An integrator that builds machine-tending cells for contract machining shops needs a two-jaw pneumatic parallel gripper for robot arms. It loads blanks and finished parts in coolant spray and fine chips. When the air fails, the jaws must stay closed on the part. The integrator takes 1,500 a year under a framework contract and already owns adapter plates, fingers and switches, so those faces are fixed. Works cost should not pass €320. The maker is a precision machining shop with no vacuum coating plant and €20,000 for tooling.

| Need | Target or limit |
|---|---|
| Stroke | 8 mm per jaw |
| Grip at 6 bar | 320 N per jaw, 640 N in all |
| Part held by friction of 0.1, factor 2 | 3.3 kg |
| Grip without air | at least 90 N in all |
| Supply | 4 to 7 bar, M5 ports; hoseless feed through the base also possible |
| Jaw speed | about 200 mm/s |
| Static load per jaw | 1,900 N axial; 105 N m sideways, 65 N m along the stroke, 60 N m twist |
| Finger length | up to 115 mm |
| Environment | IP64, 5 to 60 °C; purge air at up to 0.5 bar |
| Life | 10 million cycles |
| Size, jaws open, with plugs and sleeves | 135 long, 55 deep, 80 mm high |
| Mass | 0.85 kg |
| Adapter at the base | four M5 on 52 × 32 mm, or M4 from the finger side; two 8 mm sleeves |
| Adapter at the back | two M5 at 52 mm, two 8 mm sleeves |
| Fingers | two M5 12.9 at 16 mm, 8 mm sleeves |
| Switches | 4 mm round, in C-slots |

## Design

I start with the loads. Holding 3.3 kg by friction takes 3.3 × 9.81 × 2 / 0.1 = 647 N, so payload and grip ask for nearly the same force. At the tip of a 115 mm finger, 105 N m is 913 N sideways. That load, not the grip, will size the guides.

## Enough piston in a shallow body

Two pistons lying end to end, coupled by racks and a pinion, would fit. Each would need about (320 + 18) / 0.6 = 563 mm², a 27 mm bore, before any help from a spring. That means two bores, two sets of seals, two springs and three toothed parts. The cost aim favours one upright piston that pulls a wedge between both jaws. The wedge also keeps them in step.

The ramps lie at 41° from the piston's axis, so force rises by 1.15. The play of the wedge's wings in the jaws takes up to 2 × 0.06 / cos 41° = 0.16 mm of the travel, so 8 mm of jaw takes 8.16 / tan 41° = 9.4 mm of piston. With 9.2 mm the jaws would stop 0.16 mm short. I assume that wedge and guides pass 65%, that the piston and rod rings drag 35 N, and that each jaw's seals drag 18 N.

Plugs and sleeves take 6 mm of the 55 mm depth. A round bore in the remaining 49 mm, with 5.5 mm walls for the switch grooves, is 38 mm across. With the spring below it gives about 579 N, which is too little. An oval of 52 × 31 mm has 1,311 mm² and fits a body only 42 mm deep. It also stops the piston from turning. Less the 11 mm rod, 1,216 mm² gives 730 N at 6 bar.

The spring has 2.8 mm wire, 23.5 mm outside diameter and 6.5 working coils, for 10.9 N/mm. From 57.5 mm free it is 36 mm long with the jaws closed (234 N) and 26.6 mm open (337 N). Grip at the closed end is (730 + 234 − 35) × 1.15 × 0.65 − 36 = about 658 N. A 42° ramp would give 635 N, just under the 640 N asked for, and a 45° ramp 568 N. A 35° ramp would grip harder, but its 11.6 mm stroke would leave the spring 0.6 mm from solid.

The spring stands in a cup that hangs below the piston into a hollow cover. Seated level with the piston's underside it would have 23.1 mm when open, and it is solid at 23.8 mm.

The wedge is 7.8 mm high, so with the jaws open its top stops at 7.8 + 9.4 = 17.2 mm. That is below the jaws' 17.5 mm tops and the top gasket's cross lips, which hang to 17.25 mm. A wedge of 9.5 mm would strike the gasket.

Opening at 4 bar, the full face gives 524 N against 337 N of spring, 35 N of rings and 48 N of jaw seals seen at the rod. That leaves 104 N.

## Guides that take 105 N m

Ball carriages would run more freely, but they cost more than two ground bars and dislike chips. I use plain trapezoid rails with 45° flanks, in grooves of the channel walls. The two loaded flanks act 18.1 mm apart, so 105,000 / 18.1 = 5,800 N falls on each, and the 913 N itself brings the upper one to about 6,450 N. On 32.5 × 4 mm below and 36.3 × 4 mm above, both see about 45 MPa. The 65 N m along the stroke peaks at about 66 MPa at the jaw's ends and the 60 N m twist at about 61 MPa; 1,900 N of axial load stays under 25 MPa. The jaws stay on the rails over their whole length at both ends of travel.

The rails are 420 stainless, hardened to 54 HRC and ground. Jaws and wedge are case-hardened 16MnCr5. A carbon coat would slide better, but without a vacuum plant they get hard chrome. The T-slots are too narrow for the shop's wheels, so they stay as hardened and the wings are ground with 0.06 mm of play on each face.

The seats in the housing are only 1 mm deep. Under 105 N m each rail bears on its seat's edge with 5,800 / √2 = 4,100 N. On 0.7 × 32.5 mm that is 180 MPa. The 65 N m case peaks at 6 × 65,000 / 32.5² / 2 / 0.7 = 264 MPa, still well below the 500 MPa or so at which 7075-T6 yields.

If one finger meets the work first near full opening at 7 bar, the whole wedge leans on the rod with (850 + 337) × 1.15 × 0.65 = 887 N. With levers taken from the piston's guide band, the bronze rod bush then carries 887 × 37.7 / 20.7 = 1,615 N on 11 × 8.1 mm, or 18 MPa. The PTFE guide band sees about 9 MPa.

## Coolant outside, purge air inside

An open channel would need only a seal on each jaw, but spray would then lie on the rails. I cover the channel with a plate and two end caps. The fingers stand on intermediate jaws that pass through slots in the plate. Each carries a thin stainless shim that slides over a moulded wiper. The wiper's lip leans outward, so purge air can leave and dirt is scraped off. A nitrile seal on each jaw's tail is the second barrier.

The intermediate jaw stands on four corner lands under the finger's two M5 12.9 screws. At 10 kN each I estimate that it stays shut to 105 N m sideways and 70 N m along the stroke. The finger loads put 97 and 60 N m on that joint.

## Air ways and switches

The left M5 port feeds the spring chamber and closes the jaws. The right one runs down into the bottom cover and opens them. Two plugged M3 ports in the base do the same without hoses. At 230 mm/s the piston takes 1,311 × 230 = 302 cm³/s. Where drillings meet, the opening is worth about a 2 mm bore, so the air runs at 96 m/s, under a third of the speed of sound.

There is no wiring of our own. Two magnets in the piston face the switch grooves through a 1.2 mm wall, and notches in the plate and cover let the switches in.

## Making and assembling 1,500 a year

A die for the housing would swallow the tooling money, so housing, covers and piston are milled from 7075 bar. The housing and covers are hard anodised and the oval bore is lapped. Tooling goes to the rubber moulds and steel-rule dies. Rings, screws, magnets and guide strip are bought.

The rod bush is pressed in first. Both jaws, with sleeves and seals, slide onto the wedge along its ramps, and the three go down into the channel together. They could not pass the rails, so the rails come later: the left cap goes on, the rails slide in from the right against it, and eight screws draw them into their seats. Rails are chosen by thickness to set the play. After the right cap come spring, piston, bottom cover, top plate and intermediate jaws. For service the plate and intermediate jaws come off with hand tools. The piston needs a press to hold the spring.

## Against the brief

- **Stroke:** met by calculation. Metal stops at both ends of the piston's travel set 8.16 mm at the wedge, and the wings' play takes up to 0.16 mm of it, which leaves 8 mm at the jaw.
- **Grip:** to be tested. I estimate 658 N at the closed end, just over 640 N, and 735 N at the open end. The 65% leaves out finger length: 320 N at 115 mm puts 37 N m on the guides, and the grip that their friction takes must be worked out before release.
- **Payload:** to be tested; 658 N holds 3.3 kg with a factor of 2.03, but the test must show that wedge and guides pass at least (647 + 36) / (929 × 1.15) = 64%, and I assume only 65%.
- **Grip without air:** to be tested; (234 − 35) × 1.15 × 0.65 − 36 = about 113 N. This will not hold 3.3 kg by friction, so heavy parts need fingers that hold by shape. With a factor of 2 it holds 113 × 0.1 / 2 / 9.81 = 0.58 kg. For anything heavier that friction alone holds, the manual must call for a pilot-operated check valve in the integrator's closing line, which keeps the air in, with a hand vent for service. The integrator hasn't yet agreed to fit it, so this stays open.
- **Supply:** to be tested; opening at 4 bar has 104 N to spare by estimate. Both feeds are there.
- **Speed:** to be tested. There is no cushion, so the user must throttle the exhaust.
- **Axial load and moments:** the rails and seats carry each load on its own by calculation, with 115 mm fingers: at most 264 MPa against 500. The foot of the intermediate jaw isn't shown to hold: it has the least margin, 8% sideways, on estimated clamping and only with 12.9 screws fully tightened. A full axial pull at the same time cuts the clamping to 18.1 kN, and the foot would then open at about 95 N m, short of the 97. Both stay open: the least clamping after tightening scatter must be worked out, and the integrator asked whether the loads coincide. If it falls short, the foot and its slot must be made wider, so that the lands stand farther apart.
- **IP64 and purge:** to be tested.
- **Temperature:** met for 5 to 60 °C; nitrile stands about −30 to 100 °C and even plain neodymium magnets 80 °C.
- **Life:** to be tested; the spring works between about 670 and 970 MPa and must be peened for it, which the model doesn't specify yet. Wire grade and fatigue limit must be settled too.
- **Size:** met; 121 mm over the shims with the jaws open, 48 mm over plugs and sleeves, 68.5 mm high.
- **Mass:** about 0.74 kg by estimate, to be weighed.
- **Adapters, fingers, switches:** met: M5 on 52 × 32 mm with 4.3 mm cores that pass M4, M5 holes at 52 mm behind, M5 at 16 mm for fingers, 8 mm seats, 4.2 mm slots. One pair of sleeves serves whichever face is used. The base sleeve seats leave only 0.9 mm of wall to the cover's pocket.
- **Cost:** not costed. One piston, plain rails, bar stock and chrome serve it, but a costing must still check the €320 and the €20,000 of tooling.

design.py (build123d, millimetres) builds the pieces and their assembly, and ends with product, the parts list, where each made piece names the folder of its shop programs. Its other words: bodies: what moves as one, the first standing still; joins: how the copies of a body hold; joints: a tree, each at 0 in the pose drawn; loose: taken away before the rest moves; flexible: thin and springy; stops: copies that meet at the end of a range; loops: pins that close a linkage; springs: their two ends; order: each copy with the way it comes from, and how far; show: about six seconds of the product at work; stands: false if it is held, hung or bolted down; mounted: what a wall, door or bench holds; along: threaded on before the wire is fixed; part_of: the larger machine; carries: the load of its use; yearly: how many are made in a year; spec: the ratings, loads, sizes and flows of such a product; drives: what moves each axis; tools: tool points with their payload. Part 1 of 2:

FILE: design.py
"""Sealed two-jaw pneumatic parallel gripper: oval piston, wedge hook, closing spring and protector. Drawn closed."""
from collections import namedtuple
from math import cos, radians, sin, sqrt, tan

from build123d import *


# Housing
BODY_L, DEPTH, BODY_H, BODY_R = 63, 42, 38.5, 0.5
HEAD_L, HEAD_R, TOP = 96, 4, 65.5
FRONT, BACK, END = -DEPTH / 2, DEPTH / 2, HEAD_L / 2
WAIST_DEEP, WAIST_FLAT, WAIST_W, WAIST_R, WAIST_EDGE_R = 2, 12, 22, 10, 3  # hollow in each side
BACK_STEP, BACK_STEP_H = 0.2, 18  # keeps an adapter plate off the guide's wall
CHANNEL_W, FLOOR = 21, TOP - 20
GROOVE_X, GROOVE_MOUTH, GROOVE_EDGE = 3, 3, 0.2
GROOVE_D, GROOVE_Y = 4.2, FRONT + 2.3  # C-slot for 4 mm round cylinder switches
LEAD_IN = 0.3

# Stroke and wedge; its origin is the middle of its underside
JAW_STROKE = 8
RAMP = 41  # degrees from the piston's axis
WEDGE_Z = FLOOR + 0.5  # underside of wedge and jaws
WEDGE_H, WEDGE_W, WEB_W = 7.8, 11.5, 5  # stays below the top gasket's cross lips when open
HUB, NOSE, WING_IN, WING_OUT = 6, 6.3, 10, 14  # square to the ramp
WING_PLAY, WING_TIP, ROOT_R = 0.06, 0.6, 0.5  # play on each face, for a T-slot that stays as hardened
JAW_RUN = JAW_STROKE + 2 * WING_PLAY / cos(radians(RAMP))  # travel set at the wedge; the wings' play takes the excess
PISTON_STROKE = JAW_RUN / tan(radians(RAMP))
ROD_D, ROD_L, ROD_PLAY, ROD_LEAD = 11, 31, 0.06, 0.6  # 0.04 of play once plated

# Piston; heights from the underside of its oval. The spring stands in a cup that dips into the bottom cover
PISTON_Z, PISTON_T, PISTON_PLAY = 8.5, 12, 0.2
CUP_L, CUP_W, CUP_H, CUP_T, CUP_HUB_D = 30.4, 26.4, 6, 2.5, 17
ROD_FLOOR, SPRING_FLOOR = WEDGE_Z - ROD_L - PISTON_Z, CUP_T - CUP_H
BOSS_D, BOSS_TOP, PISTON_SEAL_Z = 14, ROD_FLOOR + 3, 9.7
BAND_Z, BAND_W, BAND_T, BAND_GAP, BAND_GROOVE_W = 2.4, 2.5, 1.5, 2, 2.6  # guide band
MAGNET_D, MAGNET_T, MAGNET_Y, MAGNET_Z = 3, 1.5, -13.4, 6.1

# Cylinder, spring and rings
COVER_T = 5
BORE_L, BORE_W, BORE_R, BORE_LEAD = 52, 31, 13, 0.4  # four-arc oval of 1311 mm2
SHOULDER = PISTON_Z + PISTON_T + PISTON_STROKE  # opening stop
CHAMBER_L, CHAMBER_W, ROOF = 42, 26, 38.5
# 10.9 N/mm: 234 N closed and 337 N open, which is 670 to 970 MPa with Wahl's factor; 26.6 long when open, solid at 23.8
SPRING_D, SPRING_WIRE, SPRING_COILS, SPRING_FREE = 23.5, 2.8, 6.5, 57.5
SPRING_Z, SPRING_TOP, SPRING_SEAT_D = PISTON_Z + SPRING_FLOOR, 41, 24.4
CORD, GLAND_DEEP, GLAND_W = 1.78, 1.55, 2.3  # AS568 quad rings, squeezed 13%
SMALL_CORD, SMALL_GLAND, SCREW_RING_D = 1, 0.75, 5.5  # O-rings between flat faces

# Rod bush; its origin is the middle of its shoulder, which the air presses against the chamber's roof
BUSH_D, BUSH_PRESS, BUSH_TOP = 14, 0.03, FLOOR - SPRING_TOP - 0.1
BUSH_COLLAR_D, BUSH_COLLAR_H, ROD_SEAL_Z = 17, 7.5, -5.2

# Bottom cover
COVER_L, COVER_LAP, COVER_PLAY, COVER_CORNER_R = 42, 2, 0.1, 3.5
COVER_SCREW_X, COVER_SCREW_Y, NOTCH_W, NOTCH_H = 12.5, 17.5, 7.5, 3
LEAD_NOTCH_W, LEAD_NOTCH_Y, LEAD_NOTCH_R = 10.5, FRONT + 4.5, 1.6  # lets the switches into their grooves
RIM_W, RIM_PLAY, COVER_FLOOR = 2, 0.06, PISTON_Z - CUP_H - 0.3
RIM_CORD, RIM_GLAND_DEEP, RIM_GLAND_W, RIM_GLAND_Z = 1.5, 1.15, 2, 6.6  # O-ring squeezed 23% against the bore

# Air ways
PORT_X, PORT_Z, PURGE_X, PURGE_Z = 20, 30, 11, 42.8
AIR_X, AIR_Z, DUCT_Z = 18.6, 41, 2.7
AIR_D, RISER_X, RISER_Y, INLET_Y, PURGE_Y, BASE_PORT_Y = 3, 18.2, 15.8, 3, 9, 14
PLUG_D, PLUG_H, PLUG_L, WASHER_D, WASHER_T = 8.5, 2.5, 6, 8, 1

# Guide rail; its origin is the middle of its tip
RAIL_Z, RAIL_SCREW_X = 54.5, (-34, -14, 14, 34)
RAIL_H, RAIL_TIP_H, RAIL_T, RAIL_TIP, RAIL_PLAY = 11, 5, 4, 7.5, 0.07  # 45 degree flanks; 0.045 of play once the seat is anodised
RAIL_L, RAIL_BACK = HEAD_L - 0.2, RAIL_TIP + RAIL_T
RAIL_LEAD = 0.6  # all round each end; on the flanks it lifts a jaw that lies 0.85 low

# Base jaw and its seal; from the wedge's origin, with the jaws closed
GUIDE_Z, GUIDE_PLAY, TIP_RELIEF = RAIL_Z - WEDGE_Z, 0.03, 0.3  # 0.02 of play once plated
JAW_IN, JAW_OUT, JAW_W, JAW_H = 0.5, 36.8, 20.6, 17.5
TAIL_W, TAIL_END, TAIL_Z, BARB_W, BARB_X, BARB_Z = 11, 40.5, 3, 14, 39.3, 2  # holds the seal's collar on three sides
STRIP_Y, STRIP_H, LUG_X, LUG_D = 8.6, 1.5, 5.5, 3  # rebate for the seal's strip, and the lug that draws it along
SLOT_W, SLOT_NECK_W = 12, 6  # T-slot for the wing
GREASE_X, GREASE_L, GREASE_W, GREASE_DEEP = 25, 14, 3, 0.5
LIP_T, LIP_PRESS, LIP_RELIEF = 0.4, 0.15, 0.2
FINGER_X, FINGER_PITCH, FINGER_L = 26.5, 16, 115  # the user's fingers
SLEEVE_D, SLEEVE_BORE, SLEEVE_L, SLEEVE_PLAY, SEAT_DEEP = 8, 5.3, 5, 0.01, 2.5  # 8 h7 in 8 H7
SLEEVE_PRESS = 0.02  # in the base jaw

# Protector; heights in the end cap from its underside
CAP_T, CAP_W, CAP_H, CAP_R, CAP_SCREW_Y, CAP_SCREW_Z, CAP_SINK = 8, 35, TOP - BODY_H, 3, 14.5, 11.5, 3.3
CAP_POCKET_W, CAP_POCKET_DEEP, CAP_POCKET_R, CAP_POCKET_Z = 16, 2, 2.6, 8.3
CAP_TRACK_W, CAP_TRACK_Z, CAP_TRACK_R = 25.2, 4.9, 3.5  # middle line of the cap gasket
CAP_GASKET_W, CAP_GASKET_T, CAP_GLAND_W, CAP_GLAND_DEEP = 3.4, 2, 5, 1.6  # squeezed 20%
DOWEL_D, DOWEL_L, DOWEL_Z = 2, 6, 2.5
PLATE_L, PLATE_W, PLATE_T = 111.5, 34.5, 1.2
PLATE_TOP = TOP + PLATE_T
PLATE_SCREW_X, PLATE_END_SCREW_X, PLATE_SCREW_Y, MOUNT_NOTCH_D, PLATE_SLOT_R = (9.5, 33), 51.5, 13.5, 7.6, 10.2
SHIM_L, SHIM_W, SHIM_T, SHIM_R, SHIM_Z = 52, 22.5, 0.5, 10, PLATE_TOP + 0.3
LABEL_L, LABEL_H, LABEL_R, LABEL_T, LABEL_X, LABEL_PLAY = 17, 9, 1, 0.2, -34, 0.3

# Intermediate jaw; its origin is the middle of its underside. It stands on four corner lands, and the finger on two strips above them
PAD_L, PAD_W, PAD_R, PAD_H, PAD_Z = 30, 18, 4, SLEEVE_L, WEDGE_Z + JAW_H
NECK_L, NECK_W, NECK_H, NECK_PLAY, SHIM_PLAY = 28, 16, SHIM_Z + SHIM_T - PAD_Z, 0.3, 0.1
# Under two M5 at 10 kN the foot stays shut to 105 N m sideways and 70 N m along the stroke; the ratings put 97 and 60 on it
PAD_RELIEF_W, PAD_CROSS_W, PAD_RELIEF = 10.5, 5, 0.2
SLOT_RUN = NECK_L - NECK_W + JAW_RUN

# Top gasket: one moulding with a bead, a wiper round each slot and a lip across each jaw; heights from the plate's underside
TOP_GASKET_L, TOP_GASKET_W, TOP_GASKET_T, RECESS_R, GASKET_PLAY = 110, 32, 0.8, 3, 0.2
BEAD_L, BEAD_Y, BEAD_R, BEAD_W, BEAD_H = 104, 11.4, 2, 0.8, 0.25  # squeezed 24%
WIPER_FOOT_H, WIPER_ROOT_W, WIPER_ROOT_H, WIPER_TIP, WIPER_PRESS = 0.2, 0.9, 0.9, 0.4, 0.4
CROSS_LIP_X, CROSS_LIP_T, CROSS_LIP_LEAN, CROSS_LIP_PRESS = 10.4, 1.1, 1.1, 0.25
BREATHER_W, BREATHER_H = 2, 0.2

# Mounting faces
MOUNT_X, MOUNT_Y, CROSS_Z = 26, 16, 38
SWITCH_X, SWITCH_Z = 38, 41

# Holes: where they start, the way they run, and their sizes
UP, DOWN, IN, OUT, LEFT, RIGHT = (0, 0, 1), (0, 0, -1), (0, 1, 0), (0, -1, 0), (-1, 0, 0), (1, 0, 0)
PITCH = {2.5: 0.45, 3: 0.5, 4: 0.7, 5: 0.8}
POINT = tan(radians(20)) / 2  # height of a 140 degree drill point for each mm of diameter
BOTH = (1, -1)
UP_RAMP = {i: (-i * sin(radians(RAMP)), 0, cos(radians(RAMP))) for i in BOTH}
Drilled = namedtuple("Drilled", "at way d depth mouth", defaults=[0])
Sunk = namedtuple("Sunk", "at way d depth mouth", defaults=[0])
Tapped = namedtuple("Tapped", "at way d depth drilled")

MOUNTS = [(i * MOUNT_X, j * MOUNT_Y) for i in BOTH for j in BOTH]
COVER_SCREWS = [(i * COVER_SCREW_X, j * COVER_SCREW_Y) for i in BOTH for j in BOTH]
PLATE_SCREWS = [(i * x, j * PLATE_SCREW_Y) for x in (*PLATE_SCREW_X, PLATE_END_SCREW_X) for i in BOTH for j in BOTH]
PINS = [(0, j * PLATE_SCREW_Y) for j in BOTH]
FINGERS = [(-i * FINGER_PITCH / 2, 0) for i in BOTH]
GROOVES = [(i * GROOVE_X, GROOVE_Y) for i in BOTH]
RISERS_A = [(-RISER_X, j * RISER_Y) for j in BOTH]
RISERS_B = [(RISER_X, -RISER_Y)]
BASE_PORTS = [(i * RISER_X, BASE_PORT_Y) for i in BOTH]
SLOTS = [(i * (FINGER_X + JAW_RUN / 2), 0) for i in BOTH]


def level(places, z):
    return [(x, y, z) for x, y in places]


BASE_THREADS = Tapped(level(MOUNTS, 0), UP, 5, 10, 34)  # 4 x M5 on 52 x 32
MOUNT_HOLES = Drilled(BASE_THREADS.at, UP, 4.3, BASE_THREADS.drilled)  # ISO 273 fine for M4 from above, and the core of the M5-6H (4.13 to 4.33)
BASE_SEATS = Sunk([(i * MOUNT_X, -i * MOUNT_Y, 0) for i in BOTH], UP, SLEEVE_D, SEAT_DEEP, 0.2)  # 8 H7
TOP_SINKS = Sunk(level(MOUNTS, TOP), DOWN, 7.5, 32)  # for ISO 4762 M4
COVER_THREADS = Tapped(level(COVER_SCREWS, COVER_T), UP, 4, 9.5, 12)
PLATE_THREADS = Tapped(level(PLATE_SCREWS[:-4], TOP), DOWN, 2.5, 5.5, 7)
PIN_HOLES = Sunk(level(PINS, TOP - TOP_GASKET_T), DOWN, 3, 3, 0.2)  # 3 H7 for attachments
PIN_PILOTS = Drilled(PIN_HOLES.at, DOWN, PIN_HOLES.d - 0.2, PIN_HOLES.depth + 0.7)
BUSH_SEAT = Sunk([(0, 0, SPRING_TOP)], UP, BUSH_D, FLOOR - SPRING_TOP, LEAD_IN)  # 14 H7
SWITCH_SEATS = Sunk([(i * SWITCH_X, 0, BODY_H) for i in BOTH], UP, 6.5, 5.5)
RISER_A = Drilled(level(RISERS_A, COVER_T), UP, AIR_D, AIR_Z - COVER_T - 0.7)
RISER_B = Drilled(level(RISERS_B, COVER_T), UP, AIR_D, PORT_Z - COVER_T)
RISER_GLANDS = Sunk(RISER_A.at + RISER_B.at, UP, 5.1, SMALL_GLAND)
ROOF_INLETS = Drilled([(-AIR_X, j * INLET_Y, ROOF) for j in BOTH], UP, AIR_D, AIR_Z - ROOF - 0.7)
PURGE_INLETS = Drilled([(PURGE_X, j * PURGE_Y, FLOOR) for j in BOTH], DOWN, 2, FLOOR - PURGE_Z)
CROSS_HOLES = Drilled([(i * MOUNT_X, FRONT, CROSS_Z) for i in BOTH], IN, 5.3, DEPTH)
CROSS_SINKS = Sunk(CROSS_HOLES.at, IN, 9, 11, 0.2)  # for ISO 4762 M5
BACK_SEATS = Sunk([(i * MOUNT_X, BACK, CROSS_Z) for i in BOTH], OUT, SLEEVE_D, SEAT_DEEP, LEAD_IN)  # 8 H7
WORK_PORTS = Tapped([(i * PORT_X, FRONT, PORT_Z) for i in BOTH], IN, 5, 6.3, 7.6)  # M5 air ports
LONG_FACES = ((FRONT, IN), (BACK, OUT))  # the back repeats these holes of the front
PURGE_PORTS = [Tapped([(PURGE_X, y, PURGE_Z)], way, 5, WORK_PORTS.depth, WORK_PORTS.drilled) for y, way in LONG_FACES]
PURGE_DUCTS = [Drilled([(PURGE_X, y, PURGE_Z)], way, 2.5, BACK - PURGE_Y + 0.5) for y, way in LONG_FACES]
ROOF_DUCTS = [Tapped([(-AIR_X, y, AIR_Z)], way, 3, 4, BACK - INLET_Y + 1) for y, way in LONG_FACES]
RAIL_HOLES = [Drilled([(x, y, RAIL_Z) for x in RAIL_SCREW_X], way, 3.4, BACK - RAIL_BACK) for y, way in LONG_FACES]
RAIL_SINKS = [Sunk(h.at, h.way, 6, 3.2, 0.2) for h in RAIL_HOLES]
END_FACES = ((END, LEFT), (-END, RIGHT))
CAP_THREADS = [Tapped([(x, j * CAP_SCREW_Y, BODY_H + CAP_SCREW_Z) for j in BOTH], way, 2.5, 6.5, 8.5) for x, way in END_FACES]
DOWEL_HOLES = [Sunk([(x, j * CAP_SCREW_Y, BODY_H + DOWEL_Z) for j in BOTH], way, DOWEL_D + 0.03, 3.5, LEAD_IN) for x, way in END_FACES]
DOWEL_PILOTS = [Drilled(h.at, h.way, DOWEL_D - 0.1, h.depth + 0.7) for h in DOWEL_HOLES]
CLAMP_THREADS = [Tapped([(x, 0, SWITCH_Z)], way, 3, 8.5, 10) for x, way in END_FACES]

COVER_HOLES = Drilled(level(COVER_SCREWS, COVER_T), DOWN, 4.3, COVER_T)
# M3 ports for hoseless supply, each in a flat of 5.6 for the adapter plate's O-ring 3 x 1
COVER_PORTS = Tapped(level(BASE_PORTS, 0), UP, 3, 3.15, 3.9)
FRONT_DUCT = Tapped([(AIR_X, FRONT, DUCT_Z)], IN, 3, 4, 13)
BACK_DUCT_THREAD = Tapped([(AIR_X, BACK, DUCT_Z)], OUT, 3, 3.9, 4.7)
BACK_DUCT = Drilled(BACK_DUCT_THREAD.at, OUT, 2, FRONT_DUCT.drilled)  # from the opening base port
COVER_INLETS = Drilled(level([RISERS_A[0], *RISERS_B], COVER_T), DOWN, 2.5, 2.9)

ROD_THREAD = Tapped([(0, 0, -ROD_L)], UP, 5, 10, 13)
ROD_GLAND = Sunk(ROD_THREAD.at, UP, 7.8, 0.8)
ROD_SEAT = Sunk([(0, 0, BOSS_TOP)], DOWN, ROD_D, BOSS_TOP - ROD_FLOOR, LEAD_IN)
PISTON_HOLE = Drilled(ROD_SEAT.at, DOWN, 5.3, BOSS_TOP)
PISTON_SINK = Sunk([(0, 0, -CUP_H)], UP, 9, 8.7, LEAD_IN)
MAGNET_SEATS = Sunk([(x, -BORE_W / 2, MAGNET_Z) for x, _ in GROOVES], IN, MAGNET_D + 0.1, BORE_W / 2 + MAGNET_Y)

RAIL_THREADS = Tapped([(x, 0, 0) for x in RAIL_SCREW_X], IN, 3, RAIL_T + 1, RAIL_T + 2)
FINGER_THREADS = Tapped([(FINGER_X + x, y, JAW_H) for x, y in FINGERS], DOWN, 5, 10.5, 11.8)  # 2 x M5 at 16 for each finger
JAW_SEATS = Sunk(FINGER_THREADS.at, DOWN, SLEEVE_D - SLEEVE_PLAY - SLEEVE_PRESS, SEAT_DEEP, 0.2)
PAD_THREAD = Tapped([(FINGER_X, 0, JAW_H)], DOWN, 3, 7, 9)
# 8 H7 right through: the jaw's sleeves fill the lower half, those of the user's finger the upper
PAD_BORES = Sunk(level(FINGERS, SMALL_GLAND), UP, SLEEVE_D, PAD_H - PAD_RELIEF - SMALL_GLAND, 0.2)
PAD_MOUTHS = PAD_BORES._replace(at=level(FINGERS, PAD_H - PAD_RELIEF), way=DOWN)
PAD_SCREW_HOLE = Drilled([(0, 0, 0)], UP, 3.4, PAD_H)
PAD_SINK = Sunk([(0, 0, PAD_H)], DOWN, 5.8, 2.3)

CAP_HOLES = Drilled([(0, j * CAP_SCREW_Y, CAP_SCREW_Z) for j in BOTH], RIGHT, 2.7, CAP_T)
CAP_SINKS = Sunk([(CAP_T, y, z) for _, y, z in CAP_HOLES.at], LEFT, 5, CAP_SINK)
CAP_DOWEL_SEATS = Sunk([(0, j * CAP_SCREW_Y, DOWEL_Z) for j in BOTH], RIGHT, DOWEL_D, DOWEL_L / 2, LEAD_IN)  # 2 H7 for an m6 pin
CAP_DOWEL_PILOTS = Drilled(CAP_DOWEL_SEATS.at, RIGHT, DOWEL_D - 0.2, CAP_DOWEL_SEATS.depth + 0.7)
CAP_TOP_THREADS = PLATE_THREADS._replace(at=[(PLATE_END_SCREW_X - END, j * PLATE_SCREW_Y, CAP_H) for j in BOTH])
PLATE_HOLES = Sunk(level(PLATE_SCREWS, PLATE_T), DOWN, 3.5, PLATE_T, 1)  # ISO 15065 countersink of 5.5: the ISO 14581 M2.5 heads lie flush under the shims
PIN_CLEAR_D, GASKET_HOLE_D = 3.2, 3.1

BASE = (Align.CENTER, Align.CENTER, Align.MIN)
HANG = (Align.CENTER, Align.CENTER, Align.MAX)


def cut_holes(*patterns):
    """Cuts hole patterns into the part that is being built."""
    for h in patterns:
        with Locations(*[Plane(p, z_dir=h.way).location for p in h.at]):
            d, depth = h.d, h.depth
            Cylinder(d / 2, depth, align=BASE, mode=Mode.SUBTRACT)
            if isinstance(h, Tapped):
                d, depth = h.d - PITCH[h.d], h.drilled
                Cylinder(d / 2, depth, align=BASE, mode=Mode.SUBTRACT)
            elif h.mouth:
                Cone(d / 2 + h.mouth, d / 2, h.mouth, align=BASE, mode=Mode.SUBTRACT)
            if not isinstance(h, Sunk):
                with Locations((0, 0, depth)):
                    Cone(d / 2, 0, d * POINT, align=BASE, mode=Mode.SUBTRACT)


def ramp_x(u, z):
    """Where the ramp that lies u from the wedge's origin passes height z."""
    return (u - z * sin(radians(RAMP))) / cos(radians(RAMP))


def ramp_band(u0, u1, z0, z1):
    return [(ramp_x(u0, z0), z0), (ramp_x(u1, z0), z0), (ramp_x(u1, z1), z1), (ramp_x(u0, z1), z1)]


def oval(grow=0):
    """The cylinder's section of four tangent arcs, grown all round."""
    centre, half = BORE_L / 2 - BORE_R, BORE_W / 2
    flank_r = (centre**2 + half**2 - BORE_R**2) / (2 * (half - BORE_R))
    reach = (BORE_R + grow) / (flank_r - BORE_R)
    x, y = centre * (1 + reach), (flank_r - half) * reach
    with BuildSketch() as s:
        with BuildLine():
            for i in BOTH:
                ThreePointArc((i * x, -i * y), (i * (BORE_L / 2 + grow), 0), (i * x, i * y))
                ThreePointArc((i * x, i * y), (0, i * (half + grow)), (-i * x, i * y))
        make_face()
    return s.sketch


def body_outline():
    x = BODY_L / 2
    side = [(x, FRONT), (x, -WAIST_W / 2), (x - WAIST_DEEP, -WAIST_FLAT / 2), (x - WAIST_DEEP, WAIST_FLAT / 2), (x, WAIST_W / 2), (x, BACK)]
    with BuildSketch() as s:
        Polygon(*side, *[(-x, -y) for x, y in side], align=None)
        fillet([v for v in s.vertices() if abs(abs(v.Y) - WAIST_FLAT / 2) < 0.01], WAIST_R)
        fillet([v for v in s.vertices() if abs(abs(v.Y) - WAIST_W / 2) < 0.01], WAIST_EDGE_R)
        fillet([v for v in s.vertices() if abs(abs(v.Y) - BACK) < 0.01], BODY_R)
    return s.sketch


def cover_outline(grow=0, depth=DEPTH):
    """The cross that lies between the housing's four feet."""
    with BuildSketch() as s:
        Rectangle(COVER_L + 2 * grow, depth)
        SlotCenterToCenter(BORE_L - 2 * BORE_R, 2 * (BORE_R + COVER_LAP + grow))
        fillet([v for v in s.vertices() if 1 < abs(v.Y) < BORE_W / 2], COVER_CORNER_R - grow)
    return s.sketch


def lead_notch():
    with BuildSketch() as s:
        with Locations((0, FRONT)):
            RectangleRounded(LEAD_NOTCH_W, 2 * (LEAD_NOTCH_Y - FRONT), LEAD_NOTCH_R)
    return s.sketch


def edge_notches(places, width):
    """Round-ended notches that run from each place out through the front or back edge."""
    with BuildSketch() as s:
        with Locations(*[(x, y + width * (1 if y > 0 else -1)) for x, y in places]):
            SlotCenterToCenter(2 * width, width, rotation=90)
    return s.sketch


def guide_section(half_width, bottom, top, flank_play, tip_play):
    """What fits between the two rails, as (y, z)."""
    tip = RAIL_TIP - tip_play
    near = RAIL_TIP_H / 2 - tip_play + flank_play * sqrt(2)
    far = near + half_width - tip
    side = [(half_width, bottom), (half_width, GUIDE_Z - far), (tip, GUIDE_Z - near), (tip, GUIDE_Z + near), (half_width, GUIDE_Z + far), (half_width, top)]
    return side + [(-y, z) for y, z in reversed(side)]


def open_pocket(width, bottom, radius, top=CAP_H):
    """An outline on the end cap's inner face that runs out at the top, as (y, z)."""
    with BuildSketch() as s:
        with Locations((0, top)):
            Rectangle(width, top - bottom, align=(Align.CENTER, Align.MAX))
        fillet(s.vertices().group_by(Axis.Y)[0], radius)
    return s.sketch


def cap_track(width, top=CAP_H):
    """A band round the channel's mouth, as (y, z)."""
    with BuildSketch() as s:
        for grow, mode in ((width / 2, Mode.ADD), (-width / 2, Mode.SUBTRACT)):
            add(open_pocket(CAP_TRACK_W + 2 * grow, CAP_TRACK_Z - grow, CAP_TRACK_R + grow, top), mode=mode)
    return s.sketch


def label_recess():
    with BuildSketch() as s:
        with Locations((LABEL_X, RAIL_Z)):
            RectangleRounded(LABEL_L + 2 * LABEL_PLAY, LABEL_H + 2 * LABEL_PLAY, LABEL_R + 2 * LABEL_PLAY)
    return s.sketch


def cut_oval_groove(z, width, depth):
    """Cuts a groove round the part that is being built, its floor so far inside the cylinder's wall."""
    with BuildSketch(Plane.XY.offset(z)) as s:
        add(oval())
        add(oval(-depth), mode=Mode.SUBTRACT)
    extrude(s.sketch, width / 2, both=True, mode=Mode.SUBTRACT)


def shoulder_strips(edge):
    """The jaw seal's two strips with their lugs, level with the jaw's top."""
    with BuildSketch(Plane.XY.offset(JAW_H)) as s:
        with Locations(*[((JAW_IN + JAW_OUT) / 2, j * (STRIP_Y + edge) / 2) for j in BOTH]):
            Rectangle(JAW_OUT - JAW_IN, edge - STRIP_Y)
        with Locations(*[(LUG_X, j * STRIP_Y) for j in BOTH]):
            Circle(LUG_D / 2)
    return s.sketch


def quad_section():
    with BuildSketch() as s:
        RectangleRounded(CORD, CORD, CORD / 5)
        with PolarLocations(0.7 * CORD, 4):
            Circle(0.3 * CORD, mode=Mode.SUBTRACT)
    return s.sketch


def make_housing():
    with BuildPart() as p:
        extrude(body_outline(), BODY_H)
        with BuildSketch(Plane.XY.offset(BODY_H)):
            RectangleRounded(HEAD_L, DEPTH, HEAD_R)
        extrude(amount=TOP - BODY_H)
        # Cover pocket, cylinder bore with its lead-in, spring chamber and spring seat
        extrude(cover_outline(COVER_PLAY), COVER_T, mode=Mode.SUBTRACT)
        extrude(oval(), SHOULDER, dir=UP, mode=Mode.SUBTRACT)
        seat = p.faces().filter_by(Plane.XY).filter_by_position(Axis.Z, COVER_T - 0.1, COVER_T + 0.1)[0]
        chamfer(seat.inner_wires()[0].edges(), BORE_LEAD)
        with BuildSketch():
            SlotOverall(CHAMBER_L, CHAMBER_W)
        extrude(amount=ROOF, mode=Mode.SUBTRACT)
        Cylinder(SPRING_SEAT_D / 2, SPRING_TOP, align=BASE, mode=Mode.SUBTRACT)
        # Top gasket's recess, jaw channel and rail seats, with lead-ins along the top and round both mouths
        with Locations((0, 0, TOP)):
            Box(HEAD_L, TOP_GASKET_W, TOP_GASKET_T, align=HANG, mode=Mode.SUBTRACT)
        with Locations((0, 0, FLOOR)):
            Box(HEAD_L, CHANNEL_W, TOP - FLOOR, align=BASE, mode=Mode.SUBTRACT)
        with Locations((0, 0, RAIL_Z)):
            Box(HEAD_L, 2 * RAIL_BACK, RAIL_H, mode=Mode.SUBTRACT)
        channel = p.edges().filter_by_position(Axis.Y, -RAIL_BACK - 0.1, RAIL_BACK + 0.1).filter_by_position(Axis.Z, FLOOR - 0.1, TOP)
        left, along, right = channel.group_by(Axis.X)
        chamfer(left + right + along.group_by(Axis.Z)[-1], LEAD_IN)
        # Switch grooves with chamfered mouths, label recess and the step in the back
        with BuildSketch():
            with Locations(*GROOVES):
                Circle(GROOVE_D / 2)
                Rectangle(GROOVE_MOUTH, GROOVE_D, align=(Align.CENTER, Align.MAX))
            with Locations(*[(x, FRONT) for x, _ in GROOVES]):
                RegularPolygon(GROOVE_MOUTH / 2 + GROOVE_EDGE, 4)
        extrude(amount=TOP, mode=Mode.SUBTRACT)
        with BuildSketch(Plane.XZ.offset(-FRONT)):
            add(label_recess())
        extrude(amount=-LABEL_T, mode=Mode.SUBTRACT)
        with Locations((0, BACK, TOP)):
            Box(HEAD_L, 2 * BACK_STEP, BACK_STEP_H, align=HANG, mode=Mode.SUBTRACT)
        # Mounting holes, fastening holes, air ways
        cut_holes(MOUNT_HOLES, BASE_THREADS, BASE_SEATS, TOP_SINKS, CROSS_HOLES, CROSS_SINKS, BACK_SEATS, PIN_PILOTS, PIN_HOLES, SWITCH_SEATS)
        cut_holes(BUSH_SEAT, COVER_THREADS, PLATE_THREADS, *RAIL_HOLES, *RAIL_SINKS, *CAP_THREADS, *DOWEL_PILOTS, *DOWEL_HOLES, *CLAMP_THREADS)
        cut_holes(WORK_PORTS, RISER_A, RISER_B, RISER_GLANDS, ROOF_INLETS, *ROOF_DUCTS, *PURGE_PORTS, *PURGE_DUCTS, PURGE_INLETS)
    return p.part


def make_rod_bush():
    with BuildPart() as p:
        Cylinder((BUSH_D + BUSH_PRESS) / 2, BUSH_TOP, align=BASE)
        Cylinder(BUSH_COLLAR_D / 2, BUSH_COLLAR_H, align=HANG)
        Hole(ROD_D / 2)
        ends = p.faces().filter_by(Plane.XY).sort_by(Axis.Z)
        chamfer(ends[0].edges() + ends[-1].edges(), LEAD_IN)
        with Locations((0, 0, ROD_SEAL_Z)):
            Cylinder(ROD_D / 2 + GLAND_DEEP, GLAND_W, mode=Mode.SUBTRACT)
    return p.part


def make_bottom_cover():
    with BuildPart() as p:
        with BuildSketch():
            add(cover_outline())
            add(lead_notch(), mode=Mode.SUBTRACT)
        extrude(amount=COVER_T)
        # The rim pilots in the bore, carries the O-ring and stops the piston
        with BuildSketch(Plane.XY.offset(COVER_T)):
            add(oval(-RIM_PLAY))
        extrude(amount=PISTON_Z - COVER_T)
        chamfer(p.faces().sort_by(Axis.Z)[-1].edges(), LEAD_IN)
        cut_oval_groove(RIM_GLAND_Z, RIM_GLAND_W, RIM_GLAND_DEEP)
        with BuildSketch(Plane.XY.offset(COVER_FLOOR)):
            add(oval(-RIM_W))
        extrude(amount=PISTON_Z, mode=Mode.SUBTRACT)
        extrude(edge_notches(COVER_SCREWS, NOTCH_W), NOTCH_H, mode=Mode.SUBTRACT)
        cut_holes(COVER_HOLES, COVER_PORTS, FRONT_DUCT, BACK_DUCT_THREAD, BACK_DUCT, COVER_INLETS)
    return p.part


def make_piston():
    with BuildPart() as p:
        extrude(oval(-PISTON_PLAY), PISTON_T, dir=UP)
        chamfer(p.faces().filter_by(Plane.XY).edges(), LEAD_IN)
        cut_oval_groove(PISTON_SEAL_Z, GLAND_W, GLAND_DEEP)
        cut_oval_groove(BAND_Z, BAND_GROOVE_W, GLAND_DEEP)
        # Spring cup, with a hub that centres the spring and a boss for the rod
        with BuildSketch():
            SlotOverall(CUP_L, CUP_W)
        extrude(amount=-CUP_H)
        with Locations((0, 0, SPRING_FLOOR)):
            Cylinder(SPRING_SEAT_D / 2, PISTON_T - SPRING_FLOOR, align=BASE, mode=Mode.SUBTRACT)
            Cylinder(CUP_HUB_D / 2, -SPRING_FLOOR, align=BASE)
        Cylinder(BOSS_D / 2, BOSS_TOP, align=BASE)
        fillet(p.edges().filter_by(GeomType.CIRCLE).filter_by_position(Axis.Z, SPRING_FLOOR - 0.1, SPRING_FLOOR + 0.1), ROOT_R)
        cut_holes(ROD_SEAT, PISTON_HOLE, PISTON_SINK, MAGNET_SEATS)
    return p.part


def make_wedge_hook():
    back = WING_OUT - WING_PLAY
    tip = ramp_x(back, WING_TIP)
    side = [(tip, 0), (tip, WING_TIP), (ramp_x(back, WEDGE_H), WEDGE_H)]
    with BuildPart() as p:
        with BuildSketch(Plane.XZ):
            Polygon(*side, *[(-x, z) for x, z in reversed(side)], align=None)
        extrude(amount=WEDGE_W, both=True)
        # Rod, with a radius at its root and a lead-in for its seal; then the two flats
        Cylinder((ROD_D - ROD_PLAY) / 2, ROD_L, align=HANG)
        fillet(p.edges().filter_by(GeomType.CIRCLE).sort_by(Axis.Z)[-1], ROOT_R)
        chamfer(p.faces().sort_by(Axis.Z)[0].edges(), ROD_LEAD)
        with GridLocations(0, 2 * WEDGE_W, 1, 2):
            Box(BODY_L, WEDGE_W, ROD_L, mode=Mode.SUBTRACT)
        # Grooves for the jaws' lips leave two T-shaped wings
        for i in BOTH:
            with BuildSketch(Plane((0, 0, 0), x_dir=(i * cos(radians(RAMP)), 0, sin(radians(RAMP))), z_dir=UP_RAMP[i])):
                with Locations(*[(HUB, j * (WEB_W + WEDGE_W) / 2) for j in BOTH]):
                    RectangleRounded(WING_IN + WING_PLAY - HUB, WEDGE_W, ROOT_R, align=(Align.MIN, Align.CENTER))
            extrude(amount=2 * WEDGE_H, both=True, mode=Mode.SUBTRACT)
        cut_holes(ROD_THREAD, ROD_GLAND)
    return p.part


def make_closing_spring():
    with BuildPart() as p:
        with BuildSketch():
            Circle(SPRING_D / 2)
            Circle(SPRING_D / 2 - SPRING_WIRE, mode=Mode.SUBTRACT)
        extrude(amount=SPRING_TOP - SPRING_Z)
    return p.part


def make_guide_rail():
    root = (RAIL_H - RAIL_PLAY) / 2
    side = [(RAIL_T, root), (root - RAIL_TIP_H / 2, root), (0, RAIL_TIP_H / 2)]
    with BuildPart() as p:
        with BuildSketch(Plane.YZ):
            Polygon(*side, *[(y, -z) for y, z in reversed(side)], align=None)
        extrude(amount=RAIL_L / 2, both=True)
        chamfer(p.faces().filter_by(Plane.YZ).edges(), RAIL_LEAD)
        # The back's edges clear the corners of the seat
        with BuildSketch(Plane.YZ):
            with Locations(*[(RAIL_T, j * root) for j in BOTH]):
                RegularPolygon(LEAD_IN, 4)
        extrude(amount=RAIL_L / 2, both=True, mode=Mode.SUBTRACT)
        cut_holes(RAIL_THREADS)
    return p.part


def make_base_jaw():
    with BuildPart() as p:
        with BuildSketch(Plane.YZ.offset(JAW_IN)):
            Polygon(*guide_section(JAW_W / 2, 0, JAW_H, GUIDE_PLAY, TIP_RELIEF), align=None)
        extrude(amount=JAW_OUT - JAW_IN)
        # Barbed tail and shoulder rebates for the seal
        for x, width, z in ((JAW_OUT, TAIL_W, TAIL_Z), (BARB_X, BARB_W, BARB_Z)):
            with Locations((x, 0, z)):
                Box(TAIL_END - x, width, JAW_H - z, align=(Align.MIN, Align.CENTER, Align.MIN))
        extrude(shoulder_strips(JAW_W / 2), -STRIP_H, mode=Mode.SUBTRACT)
        # Slanted nose and T-slot
        for u0, u1, width in ((-NOSE, NOSE, JAW_W), (0, WING_OUT, SLOT_NECK_W), (WING_IN, WING_OUT, SLOT_W)):
            with BuildSketch(Plane.XZ):
                Polygon(*ramp_band(u0, u1, 0, JAW_H), align=None)
            extrude(amount=width / 2, both=True, mode=Mode.SUBTRACT)
        # A grease slot in the floor of each guide groove
        with BuildSketch(*[Plane.XZ.offset(j * (RAIL_TIP - TIP_RELIEF)) for j in BOTH]):
            with Locations((GREASE_X, GUIDE_Z)):
                SlotOverall(GREASE_L, GREASE_W)
        extrude(amount=GREASE_DEEP, both=True, mode=Mode.SUBTRACT)
        cut_holes(FINGER_THREADS, JAW_SEATS, PAD_THREAD)
    return p.part


def make_jaw_seal():
    wall, floor = CHANNEL_W / 2, FLOOR - WEDGE_Z
    with BuildPart() as p:
        # Collar with two lips that wipe channel and rails
        with BuildSketch(Plane.YZ.offset(JAW_OUT)):
            Polygon(*guide_section(wall - LIP_RELIEF, floor + LIP_RELIEF, JAW_H, LIP_RELIEF, LIP_RELIEF), align=None)
        extrude(amount=BARB_X - JAW_OUT)
        with BuildSketch(Plane.YZ.offset(JAW_OUT), Plane.YZ.offset(BARB_X - LIP_T)):
            Polygon(*guide_section(wall + LIP_PRESS, floor - LIP_PRESS, JAW_H, -LIP_PRESS, -LIP_PRESS), align=None)
        extrude(amount=LIP_T)
        with Locations((FINGER_X, 0, TAIL_Z)):
            Box(END, TAIL_W, JAW_H, align=BASE, mode=Mode.SUBTRACT)
        # Two-lipped strips run the jaw's whole length, under the top gasket's cross lip, which shuts the wedge chamber
        extrude(shoulder_strips(wall - LIP_RELIEF), -STRIP_H)
        with BuildSketch(Plane.YZ.offset(JAW_IN)):
            with Locations((0, JAW_H - STRIP_H / 2)):
                with GridLocations(CHANNEL_W + LIP_PRESS - LIP_RELIEF, STRIP_H - LIP_T, 2, 2):
                    Rectangle(LIP_PRESS + LIP_RELIEF, LIP_T)
        extrude(amount=JAW_OUT - JAW_IN)
    return p.part


def make_end_cap():
    with BuildPart() as p:
        Box(CAP_T, CAP_W, CAP_H, align=(Align.MIN, Align.CENTER, Align.MIN))
        fillet(p.edges().filter_by(Axis.Z).group_by(Axis.X)[-1], CAP_R)
        # Top gasket's recess, cap gasket's groove, and a pocket for the jaw's tail; the rib between them stops the rails
        with BuildSketch(Plane((-END, 0, CAP_H))):
            RectangleRounded(TOP_GASKET_L, TOP_GASKET_W, RECESS_R)
        extrude(amount=-TOP_GASKET_T, mode=Mode.SUBTRACT)
        with BuildSketch(Plane.YZ):
            add(cap_track(CAP_GLAND_W))
        extrude(amount=CAP_GLAND_DEEP, mode=Mode.SUBTRACT)
        with BuildSketch(Plane.YZ):
            add(open_pocket(CAP_POCKET_W, CAP_POCKET_Z, CAP_POCKET_R))
        extrude(amount=CAP_POCKET_DEEP, mode=Mode.SUBTRACT)
        cut_holes(CAP_HOLES, CAP_SINKS, CAP_DOWEL_PILOTS, CAP_DOWEL_SEATS, CAP_TOP_THREADS)
    return p.part


def make_cap_gasket():
    with BuildPart() as p:
        with BuildSketch():
            add(cap_track(CAP_GASKET_W, CAP_H - TOP_GASKET_T))
            with Locations(*[(y, z) for _, y, z in CAP_HOLES.at]):
                Circle(CAP_THREADS[0].d / 2, mode=Mode.SUBTRACT)
        extrude(amount=CAP_GASKET_T)
    return p.part


def make_top_gasket():
    inner, outer, tip = NECK_W / 2 + NECK_PLAY, PLATE_SLOT_R - GASKET_PLAY / 2, SHIM_Z + WIPER_PRESS - TOP
    reach, edge = inner + tip - WIPER_ROOT_H, WIPER_TIP / sqrt(2)
    wiper = [(inner, 0), (outer, 0), (outer, WIPER_FOOT_H), (inner + WIPER_ROOT_W, WIPER_FOOT_H), (reach + edge, tip - edge), (reach, tip), (inner, WIPER_ROOT_H)]
    x, z = CROSS_LIP_X + CROSS_LIP_LEAN, PAD_Z - CROSS_LIP_PRESS - TOP
    cross_lip = [(x, z), (x + LIP_T, z), (CROSS_LIP_X + CROSS_LIP_T, -TOP_GASKET_T), (CROSS_LIP_X, -TOP_GASKET_T)]
    with BuildSketch() as slots:
        with Locations(*SLOTS):
            SlotCenterToCenter(SLOT_RUN, 2 * inner)
    with BuildPart() as p:
        with BuildSketch():
            RectangleRounded(TOP_GASKET_L - 2 * GASKET_PLAY, TOP_GASKET_W - 2 * GASKET_PLAY, RECESS_R)
            add(slots.sketch, mode=Mode.SUBTRACT)
            add(edge_notches(MOUNTS, MOUNT_NOTCH_D), mode=Mode.SUBTRACT)
            with Locations(*PLATE_SCREWS, *PINS):
                Circle(GASKET_HOLE_D / 2, mode=Mode.SUBTRACT)
        extrude(amount=-TOP_GASKET_T)
        # The bead seals on housing and caps, inside the screws
        with BuildSketch(Plane.XY.offset(-TOP_GASKET_T)):
            RectangleRounded(BEAD_L + BEAD_W, 2 * BEAD_Y + BEAD_W, BEAD_R + BEAD_W / 2)
            RectangleRounded(BEAD_L - BEAD_W, 2 * BEAD_Y - BEAD_W, BEAD_R - BEAD_W / 2, mode=Mode.SUBTRACT)
        extrude(amount=-BEAD_H)
        # Each wiper's foot sits in the plate's slot; its lip leans outward, scrapes the shim and lets the purge air out
        for slot in slots.faces():
            with BuildSketch(Plane.YZ.offset(slot.center().X)):
                Polygon(*wiper, align=None)
            sweep(path=slot.outer_wire())
        # The cross lips wipe the jaws' tops; a nick in each passes the air that the jaws displace, so that none is drawn in from outside
        with BuildSketch(Plane.XZ):
            Polygon(*cross_lip, align=None)
            mirror(about=Plane.YZ)
        extrude(amount=CHANNEL_W / 2 + LEAD_IN, both=True)
        with Locations((0, 0, z)):
            Box(HEAD_L, BREATHER_W, CROSS_LIP_PRESS + BREATHER_H, align=BASE, mode=Mode.SUBTRACT)
    return p.part


def plate_blank():
    with BuildSketch() as s:
        RectangleRounded(PLATE_L, PLATE_W, CAP_R)
        add(edge_notches(MOUNTS, MOUNT_NOTCH_D), mode=Mode.SUBTRACT)
        add(lead_notch(), mode=Mode.SUBTRACT)
        with Locations(*SLOTS):
            SlotCenterToCenter(SLOT_RUN, 2 * PLATE_SLOT_R, mode=Mode.SUBTRACT)
        with Locations(*PINS):
            Circle(PIN_CLEAR_D / 2, mode=Mode.SUBTRACT)
        with Locations(*PLATE_SCREWS):
            Circle(PLATE_HOLES.d / 2, mode=Mode.SUBTRACT)
    return s.sketch


def make_top_plate():
    with BuildPart() as p:
        extrude(plate_blank(), PLATE_T)
        cut_holes(PLATE_HOLES)
    return p.part


def make_sliding_shim():
    with BuildPart() as p:
        with BuildSketch():
            RectangleRounded(SHIM_L, SHIM_W, SHIM_R)
            SlotOverall(NECK_L + 2 * SHIM_PLAY, NECK_W + 2 * SHIM_PLAY, mode=Mode.SUBTRACT)
        extrude(amount=SHIM_T)
    return p.part


def make_intermediate_jaw():
    with BuildPart() as p:
        with BuildSketch():
            SlotOverall(NECK_L, NECK_W)
        extrude(amount=NECK_H)
        with BuildSketch(Plane.XY.offset(NECK_H)):
            RectangleRounded(PAD_L, PAD_W, PAD_R)
        extrude(amount=PAD_H - NECK_H)
        ends = p.faces().sort_by(Axis.Z)
        chamfer(ends[0].edges() + ends[-1].edges(), LEAD_IN)
        # Both faces are relieved along the middle, and the foot across it too; the deep relief takes the foot ring
        Box(PAD_CROSS_W, PAD_W, PAD_RELIEF, align=BASE, mode=Mode.SUBTRACT)
        Box(PAD_L, PAD_RELIEF_W, SMALL_GLAND, align=BASE, mode=Mode.SUBTRACT)
        with Locations((0, 0, PAD_H)):
            Box(PAD_L, PAD_RELIEF_W, PAD_RELIEF, align=HANG, mode=Mode.SUBTRACT)
        cut_holes(PAD_BORES, PAD_MOUTHS, PAD_SCREW_HOLE, PAD_SINK)
    return p.part


def make_centring_sleeve():
    with BuildPart() as p:
        Cylinder((SLEEVE_D - SLEEVE_PLAY) / 2, SLEEVE_L)
        chamfer(p.edges().filter_by(GeomType.CIRCLE), LEAD_IN)
        Hole(SLEEVE_BORE / 2)
    return p.part


def make_label():
    with BuildPart() as p:
        with BuildSketch():
            RectangleRounded(LABEL_L, LABEL_H, LABEL_R)
        extrude(amount=LABEL_T)
    return p.part


def make_piston_seal():
    with BuildPart() as p:
        with BuildSketch(Plane.XZ):
            with Locations((BORE_L / 2 - GLAND_DEEP / 2, 0)):
                add(quad_section())
        sweep(path=oval(-GLAND_DEEP / 2).wire())
    return p.part


def make_rod_seal():
    with BuildPart() as p:
        with BuildSketch(Plane.XZ):
            with Locations(((ROD_D + GLAND_DEEP) / 2, 0)):
                add(quad_section())
        revolve(axis=Axis.Z)
    return p.part


def make_screw_seal():
    with BuildPart() as p:
        Torus((SCREW_RING_D + SMALL_CORD) / 2, SMALL_CORD / 2)
    return p.part


def make_riser_ring():
    with BuildPart() as p:
        Torus((AIR_D + SMALL_CORD) / 2, SMALL_CORD / 2)
    return p.part


def make_cover_gasket():
    with BuildPart() as p:
        with BuildSketch(Plane.XZ):
            with Locations((BORE_L / 2 - RIM_GLAND_DEEP / 2, 0)):
                Circle(RIM_CORD / 2)
        sweep(path=oval(-RIM_GLAND_DEEP / 2).wire())
    return p.part


def make_foot_ring():
    with BuildSketch() as track:
        SlotCenterToCenter(FINGER_PITCH, SLEEVE_D + SMALL_CORD)
    path = track.sketch.wire()
    with BuildPart() as p:
        with BuildSketch(Plane(path @ 0, z_dir=path % 0)):
            Circle(SMALL_CORD / 2)
        sweep(path=path)
    return p.part


def make_guide_band():
    with BuildPart() as p:
        with BuildSketch():
            add(oval(BAND_T - GLAND_DEEP))
            add(oval(-GLAND_DEEP), mode=Mode.SUBTRACT)
            Rectangle(BAND_GAP, BORE_W, align=(Align.CENTER, Align.MIN), mode=Mode.SUBTRACT)
        extrude(amount=BAND_W / 2, both=True)
    return p.part


def make_cap_dowel():
    with BuildPart() as p:
        Cylinder(DOWEL_D / 2, DOWEL_L, align=BASE)
        chamfer(p.edges().filter_by(GeomType.CIRCLE), DOWEL_D / 10)
    return p.part


def make_magnet():
    with BuildPart() as p:
        Cylinder(MAGNET_D / 2, MAGNET_T, align=BASE)
    return p.part


def cut_socket(z, key, depth):
    """Cuts a hexagon socket down from z into the screw that is being built."""
    with BuildSketch(Plane.XY.offset(z)) as s:
        RegularPolygon(key / 2, 6, major_radius=False)
    extrude(s.sketch, -depth, mode=Mode.SUBTRACT)


def make_socket_screw(d, length, head_d, head_h, key):
    with BuildPart() as p:
        Cylinder(head_d / 2, head_h, align=BASE)
        Cylinder(d / 2, length, align=HANG)
        ends = p.faces().sort_by(Axis.Z)
        chamfer(ends[0].edges() + ends[-1].edges(), head_h / 10)
        cut_socket(head_h, key, 0.6 * head_h)
    return p.part


def make_countersunk_screw(d, length, head_d, head_h, key):
    cone_h = (head_d - d) / 2
    with BuildPart() as p:
        Cylinder(d / 2, length, align=HANG)
        Cylinder(head_d / 2, head_h - cone_h, align=HANG)
        with Locations((0, 0, -head_h)):
            Cone(d / 2, head_d / 2, cone_h, align=BASE)
        with BuildSketch():
            Circle(key / 2)
            with PolarLocations(0.54 * key, 6):
                Circle(0.18 * key, mode=Mode.SUBTRACT)
        extrude(amount=-0.35 * d, mode=Mode.SUBTRACT)
    return p.part


def make_grub_screw(d, length):
    with BuildPart() as p:
        Cylinder(d / 2, length, align=HANG)
        chamfer(p.faces().sort_by(Axis.Z)[0].edges(), 0.12 * d)
        cut_socket(0, d / 2, 0.4 * d)
    return p.part


def make_plug_washer():
    with BuildPart() as p:
        Cylinder(WASHER_D / 2, WASHER_T, align=BASE)
        Hole(WORK_PORTS.d / 2 + 0.05)
    return p.part


def seated(patterns, sunk=None):
    """A place in each hole, z pointing out of it: on its floor, or so far below its mouth."""
    return [Plane(Vector(p) + Vector(h.way) * (h.depth if sunk is None else sunk), z_dir=-Vector(h.way)).location for h in patterns for p in h.at]


def copies(name, *numbers):
    return [f"{name}-{n}" for n in numbers]


def put(names, way, travel):
    return {"put": names, "from": way, "travel": travel}

if __name__ == "__main__":
    SIDES = [Rot(0, 0, 0), Rot(0, 0, 180)]  # right or back, then left or front
    at_piston, at_wedge, at_plate = Pos(0, 0, PISTON_Z), Pos(0, 0, WEDGE_Z), Pos(0, 0, TOP)
    at_jaws, at_pads, at_caps = ([side * place for side in SIDES] for place in (at_wedge, Pos(FINGER_X, 0, PAD_Z), Pos(END, 0, BODY_H)))
    rail, jaw, jaw_seal, pad = make_guide_rail(), make_base_jaw(), make_jaw_seal(), make_intermediate_jaw()
    cap, cap_gasket, dowel, shim = make_end_cap(), make_cap_gasket(), make_cap_dowel(), make_sliding_shim()
    foot_ring, riser_ring = make_foot_ring(), make_riser_ring()
    sleeve, magnet, plug_washer = make_centring_sleeve(), make_magnet(), make_plug_washer()
    piston_screw = make_socket_screw(5, 12, 8.5, 5, 4)
    cover_screw = make_socket_screw(4, 10, 7, 2.8, 2.5)
    rail_screw = make_socket_screw(3, 10, 5.5, 3, 2.5)
    jaw_screw = make_socket_screw(3, 8, 5.5, 2, 2)
    cap_screw = make_socket_screw(2.5, 10, 4.5, 2.5, 2)
    port_plug = make_socket_screw(5, PLUG_L, PLUG_D, PLUG_H, 3)
    plate_screw = make_countersunk_screw(2.5, 6, 4.7, 1.5, 2.4)
    duct_plug, purge_plug = make_grub_screw(3, 3), make_grub_screw(5, 5)

    assembly = Compound(children=[
        Location() * make_housing(),  # Housing-1
        Location() * make_bottom_cover(),  # Bottom cover-1
        Pos(0, 0, RIM_GLAND_Z) * make_cover_gasket(),  # Cover gasket-1
        *[place * riser_ring for place in seated([RISER_GLANDS], SMALL_GLAND / 2)],  # Riser ring
        *[Pos(x, y, NOTCH_H) * Rot(180, 0, 0) * cover_screw for x, y in COVER_SCREWS],  # Cover screw
        at_piston * make_piston(),  # Piston-1
        at_piston * Pos(0, 0, PISTON_SEAL_Z) * make_piston_seal(),  # Piston seal-1
        at_piston * Pos(0, 0, BAND_Z) * make_guide_band(),  # Guide band-1
        *[at_piston * place * magnet for place in seated([MAGNET_SEATS])],  # Magnet
        *[at_piston * place * piston_screw for place in seated([PISTON_SINK])],  # Piston screw
        at_piston * Pos(0, 0, ROD_FLOOR + ROD_GLAND.depth / 2) * make_screw_seal(),  # Screw seal-1
        Pos(0, 0, SPRING_Z) * make_closing_spring(),  # Closing spring-1
        Pos(0, 0, SPRING_TOP) * make_rod_bush(),  # Rod bush-1
        Pos(0, 0, SPRING_TOP + ROD_SEAL_Z) * make_rod_seal(),  # Rod seal-1
        at_wedge * make_wedge_hook(),  # Wedge hook-1
        *[side * Pos(0, RAIL_TIP, RAIL_Z) * rail for side in SIDES],  # Guide rail
        *[place * rail_screw for place in seated(RAIL_SINKS)],  # Rail screw
        *[at * jaw for at in at_jaws],  # Base jaw
        *[at * jaw_seal for at in at_jaws],  # Jaw seal
        *[at * Plane.YZ.offset(CAP_GLAND_DEEP - CAP_GASKET_T).location * cap_gasket for at in at_caps],  # Cap gasket
        *[at * cap for at in at_caps],  # End cap
        *[at * place * dowel for at in at_caps for place in seated([CAP_DOWEL_SEATS])],  # Cap dowel
        *[at * place * cap_screw for at in at_caps for place in seated([CAP_SINKS])],  # Cap screw
        at_plate * make_top_gasket(),  # Top gasket-1
        at_plate * make_top_plate(),  # Top plate-1
        *[at_plate * place * plate_screw for place in seated([PLATE_HOLES], 0)],  # Plate screw
        *[at * Pos(0, 0, SMALL_GLAND / 2) * foot_ring for at in at_pads],  # Foot ring
        *[side * Pos(FINGER_X, 0, SHIM_Z) * shim for side in SIDES],  # Sliding shim
        *[at * Pos(p) * sleeve for at in at_jaws for p in JAW_SEATS.at],  # Jaw sleeve
        *[at * pad for at in at_pads],  # Intermediate jaw
        *[at * place * jaw_screw for at in at_pads for place in seated([PAD_SINK])],  # Jaw screw
        *[place * sleeve for place in seated([BACK_SEATS], 0)],  # Mounting sleeve
        *[place * plug_washer for place in seated([WORK_PORTS, PURGE_PORTS[0]], 0)],  # Plug washer
        *[place * port_plug for place in seated([WORK_PORTS, PURGE_PORTS[0]], -WASHER_T)],  # Port plug
        *[place * purge_plug for place in seated(PURGE_PORTS[1:], 0.1)],  # Purge plug
        *[place * duct_plug for place in seated([*ROOF_DUCTS, FRONT_DUCT, COVER_PORTS, BACK_DUCT_THREAD], 0.1)],  # Duct plug
        Pos(LABEL_X, FRONT + LABEL_T, RAIL_Z) * Rot(90, 0, 0) * make_label(),  # Label-1
    ])


def jaw_body(n):
    single = ("Base jaw", "Jaw seal", "Foot ring", "Sliding shim", "Intermediate jaw", "Jaw screw")
    return [f"{name}-{n}" for name in single] + copies("Jaw sleeve", 2 * n - 1, 2 * n)


def male_thread(d, length, start=0):
    return [{"male": True, "d": d, "pitch": PITCH[d], "from": [0, 0, -start], "to": [0, 0, -length]}]


ALUMINIUM, CASE_STEEL, HARD_STAINLESS, NBR = "aluminium 7075-T6", "case-hardening steel 16MnCr5", "stainless steel 420", "rubber NBR"
ANODISED = "#141e2e anodised aluminium"
SLEEVE = {"folder": "centring_sleeve", "material": HARD_STAINLESS, "finish": "stainless steel"}
WING_X, WING_Z = ramp_x((WING_IN + WING_OUT) / 2, WEDGE_H / 2), WEDGE_Z + WEDGE_H / 2
PAD_TOP = PAD_Z + PAD_H
PISTON_FORCE, PISTON_PEAK = 730, 850

product = {
    "name": "Two-jaw pneumatic parallel gripper with closing spring and protector",
    "yearly": 1500,
    "pieces": {
        "Housing": {"folder": "housing", "material": ALUMINIUM, "finish": ANODISED},
        "Bottom cover": {"folder": "bottom_cover", "material": ALUMINIUM, "finish": ANODISED},
        "End cap": {"folder": "end_cap", "material": ALUMINIUM, "finish": ANODISED},
        "Piston": {"folder": "piston", "material": ALUMINIUM, "finish": "anodised aluminium"},
        "Rod bush": {"folder": "rod_bush", "material": "phosphor bronze", "finish": "bronze"},
        "Wedge hook": {"folder": "wedge_hook", "material": CASE_STEEL, "finish": "chrome"},
        "Closing spring": {"folder": "closing_spring", "material": "spring steel", "finish": "steel"},
        "Guide rail": {"folder": "guide_rail", "material": HARD_STAINLESS, "finish": "stainless steel"},
        "Base jaw": {"folder": "base_jaw", "material": CASE_STEEL, "finish": "chrome"},
        "Intermediate jaw": {"folder": "intermediate_jaw", "material": HARD_STAINLESS, "finish": "stainless steel"},
        "Jaw seal": {"folder": "jaw_seal", "material": NBR, "shore_a": 50, "finish": "#1583c4 rubber"},
        "Top plate": {"folder": "top_plate", "material": "stainless steel 304", "finish": "stainless steel"},
        "Sliding shim": {"folder": "sliding_shim", "material": "stainless spring steel 301", "finish": "stainless steel"},
        "Cap gasket": {"folder": "cap_gasket", "material": NBR, "shore_a": 50, "finish": "black rubber"},
        "Top gasket": {"folder": "top_gasket", "material": NBR, "shore_a": 60, "finish": "black rubber"},
        "Jaw sleeve": SLEEVE,
        "Mounting sleeve": SLEEVE,
        "Label": {"folder": "label", "material": "PET", "finish": "#b4bfd2 plastic"},
        "Piston seal": {"bought": "quad ring 37.82x1.78 NBR 70 (AS568-029), stretched into an oval groove", "material": NBR, "finish": "black rubber"},
        "Rod seal": {"bought": "quad ring 10.82x1.78 NBR 70 (AS568-013)", "material": NBR, "finish": "black rubber"},
        "Guide band": {"bought": "piston guide strip 2.5 x 1.5, carbon-filled PTFE, cut to length", "material": "PTFE", "finish": "black plastic", "flexible": True},
        "Cover gasket": {"bought": "O-ring 39x1.5 NBR 70, stretched into an oval groove", "material": NBR, "finish": "black rubber"},
        "Foot ring": {"bought": "O-ring 17.5x1 NBR 70, stretched round both sleeves", "material": NBR, "finish": "black rubber"},
        "Riser ring": {"bought": "ORING 3x1", "material": NBR},
        "Screw seal": {"bought": "ORING 5.5x1", "material": NBR},
        "Magnet": {"bought": "MAGNET 3x1.5"},
        "Piston screw": {"bought": "ISO4762 M5x12"},
        "Rail screw": {"bought": "ISO4762 M3x10", "finish": "stainless steel"},
        "Jaw screw": {"bought": "low head socket screw DIN 7984 M3x8 A2", "material": "stainless steel 304", "finish": "stainless steel", "threads": male_thread(3, 8)},
        "Cap dowel": {"bought": "ISO2338 2x6", "finish": "stainless steel"},
        "Cap screw": {"bought": "ISO4762 M2.5x10", "finish": "stainless steel"},
        "Cover screw": {"bought": "low head socket screw DIN 7984 M4x10 A2", "material": "stainless steel 304", "finish": "stainless steel", "threads": male_thread(4, 10)},
        "Plate screw": {"bought": "countersunk hexalobular screw ISO 14581 M2.5x6 A2", "material": "stainless steel 304", "finish": "stainless steel", "threads": male_thread(2.5, 6, 1.5)},
        "Port plug": {"bought": "blanking plug M5 with hexagon socket", "material": "stainless steel 304", "finish": "stainless steel", "threads": male_thread(5, PLUG_L)},
        "Plug washer": {"bought": "sealing washer for M5 fittings, polyamide, 5.1 x 8 x 1", "material": "PA6", "finish": "black plastic"},
        "Purge plug": {"bought": "ISO4026 M5x5", "finish": "stainless steel"},
        "Duct plug": {"bought": "ISO4026 M3x3", "finish": "stainless steel"},
    },
    "bodies": {
        "housing": ["Housing-1"],
        "piston": ["Piston-1", "Piston seal-1", "Guide band-1", "Magnet-1", "Magnet-2", "Piston screw-1", "Screw seal-1", "Wedge hook-1"],
        "right jaw": jaw_body(1),
        "left jaw": jaw_body(2),
        **{f"mounting sleeve {n}": [f"Mounting sleeve-{n}"] for n in (1, 2)},
    },
    "joins": [
        *[[f"Magnet-{n}", "Piston-1", "glue"] for n in (1, 2)],
        *[[f"Jaw seal-{n}", f"Base jaw-{n}", "snap"] for n in (1, 2)],
        *[[f"Sliding shim-{n}", f"Intermediate jaw-{n}", "glue"] for n in (1, 2)],  # epoxy all round the neck and under the pad
        *[[f"Cap gasket-{n}", f"End cap-{n}", "glue"] for n in (1, 2)],  # self-adhesive
        *[[f"Cap dowel-{n}", f"End cap-{(n + 1) // 2}", "press"] for n in (1, 2, 3, 4)],
        *[[f"Jaw sleeve-{n}", f"Base jaw-{(n + 1) // 2}", "press"] for n in (1, 2, 3, 4)],
        ["Rod bush-1", "Housing-1", "press"],  # with retaining compound, which seals the seat
        ["Top gasket-1", "Top plate-1", "glue"],
        ["Label-1", "Housing-1", "glue"],
    ],
    "joints": [
        {"name": "piston", "type": "slide", "on": "housing", "moves": "piston", "at": [0, 0, SPRING_TOP], "axis": UP, "range": [0, PISTON_STROKE]},
        {"name": "right jaw", "type": "slide", "on": "housing", "moves": "right jaw", "at": [FINGER_X, 0, RAIL_Z], "axis": RIGHT, "range": [0, JAW_RUN]},
        {"name": "left jaw", "type": "slide", "on": "housing", "moves": "left jaw", "at": [-FINGER_X, 0, RAIL_Z], "axis": LEFT, "range": [0, JAW_RUN]},
        # The mounting sleeves only stick in their seats; the user moves them to the face that he mounts by
        *[{"name": f"mounting sleeve {n}", "type": "slide", "on": "housing", "moves": f"mounting sleeve {n}", "at": at, "axis": IN, "range": [0, SLEEVE_L], "loose": True} for n, at in enumerate(BACK_SEATS.at, 1)],
    ],
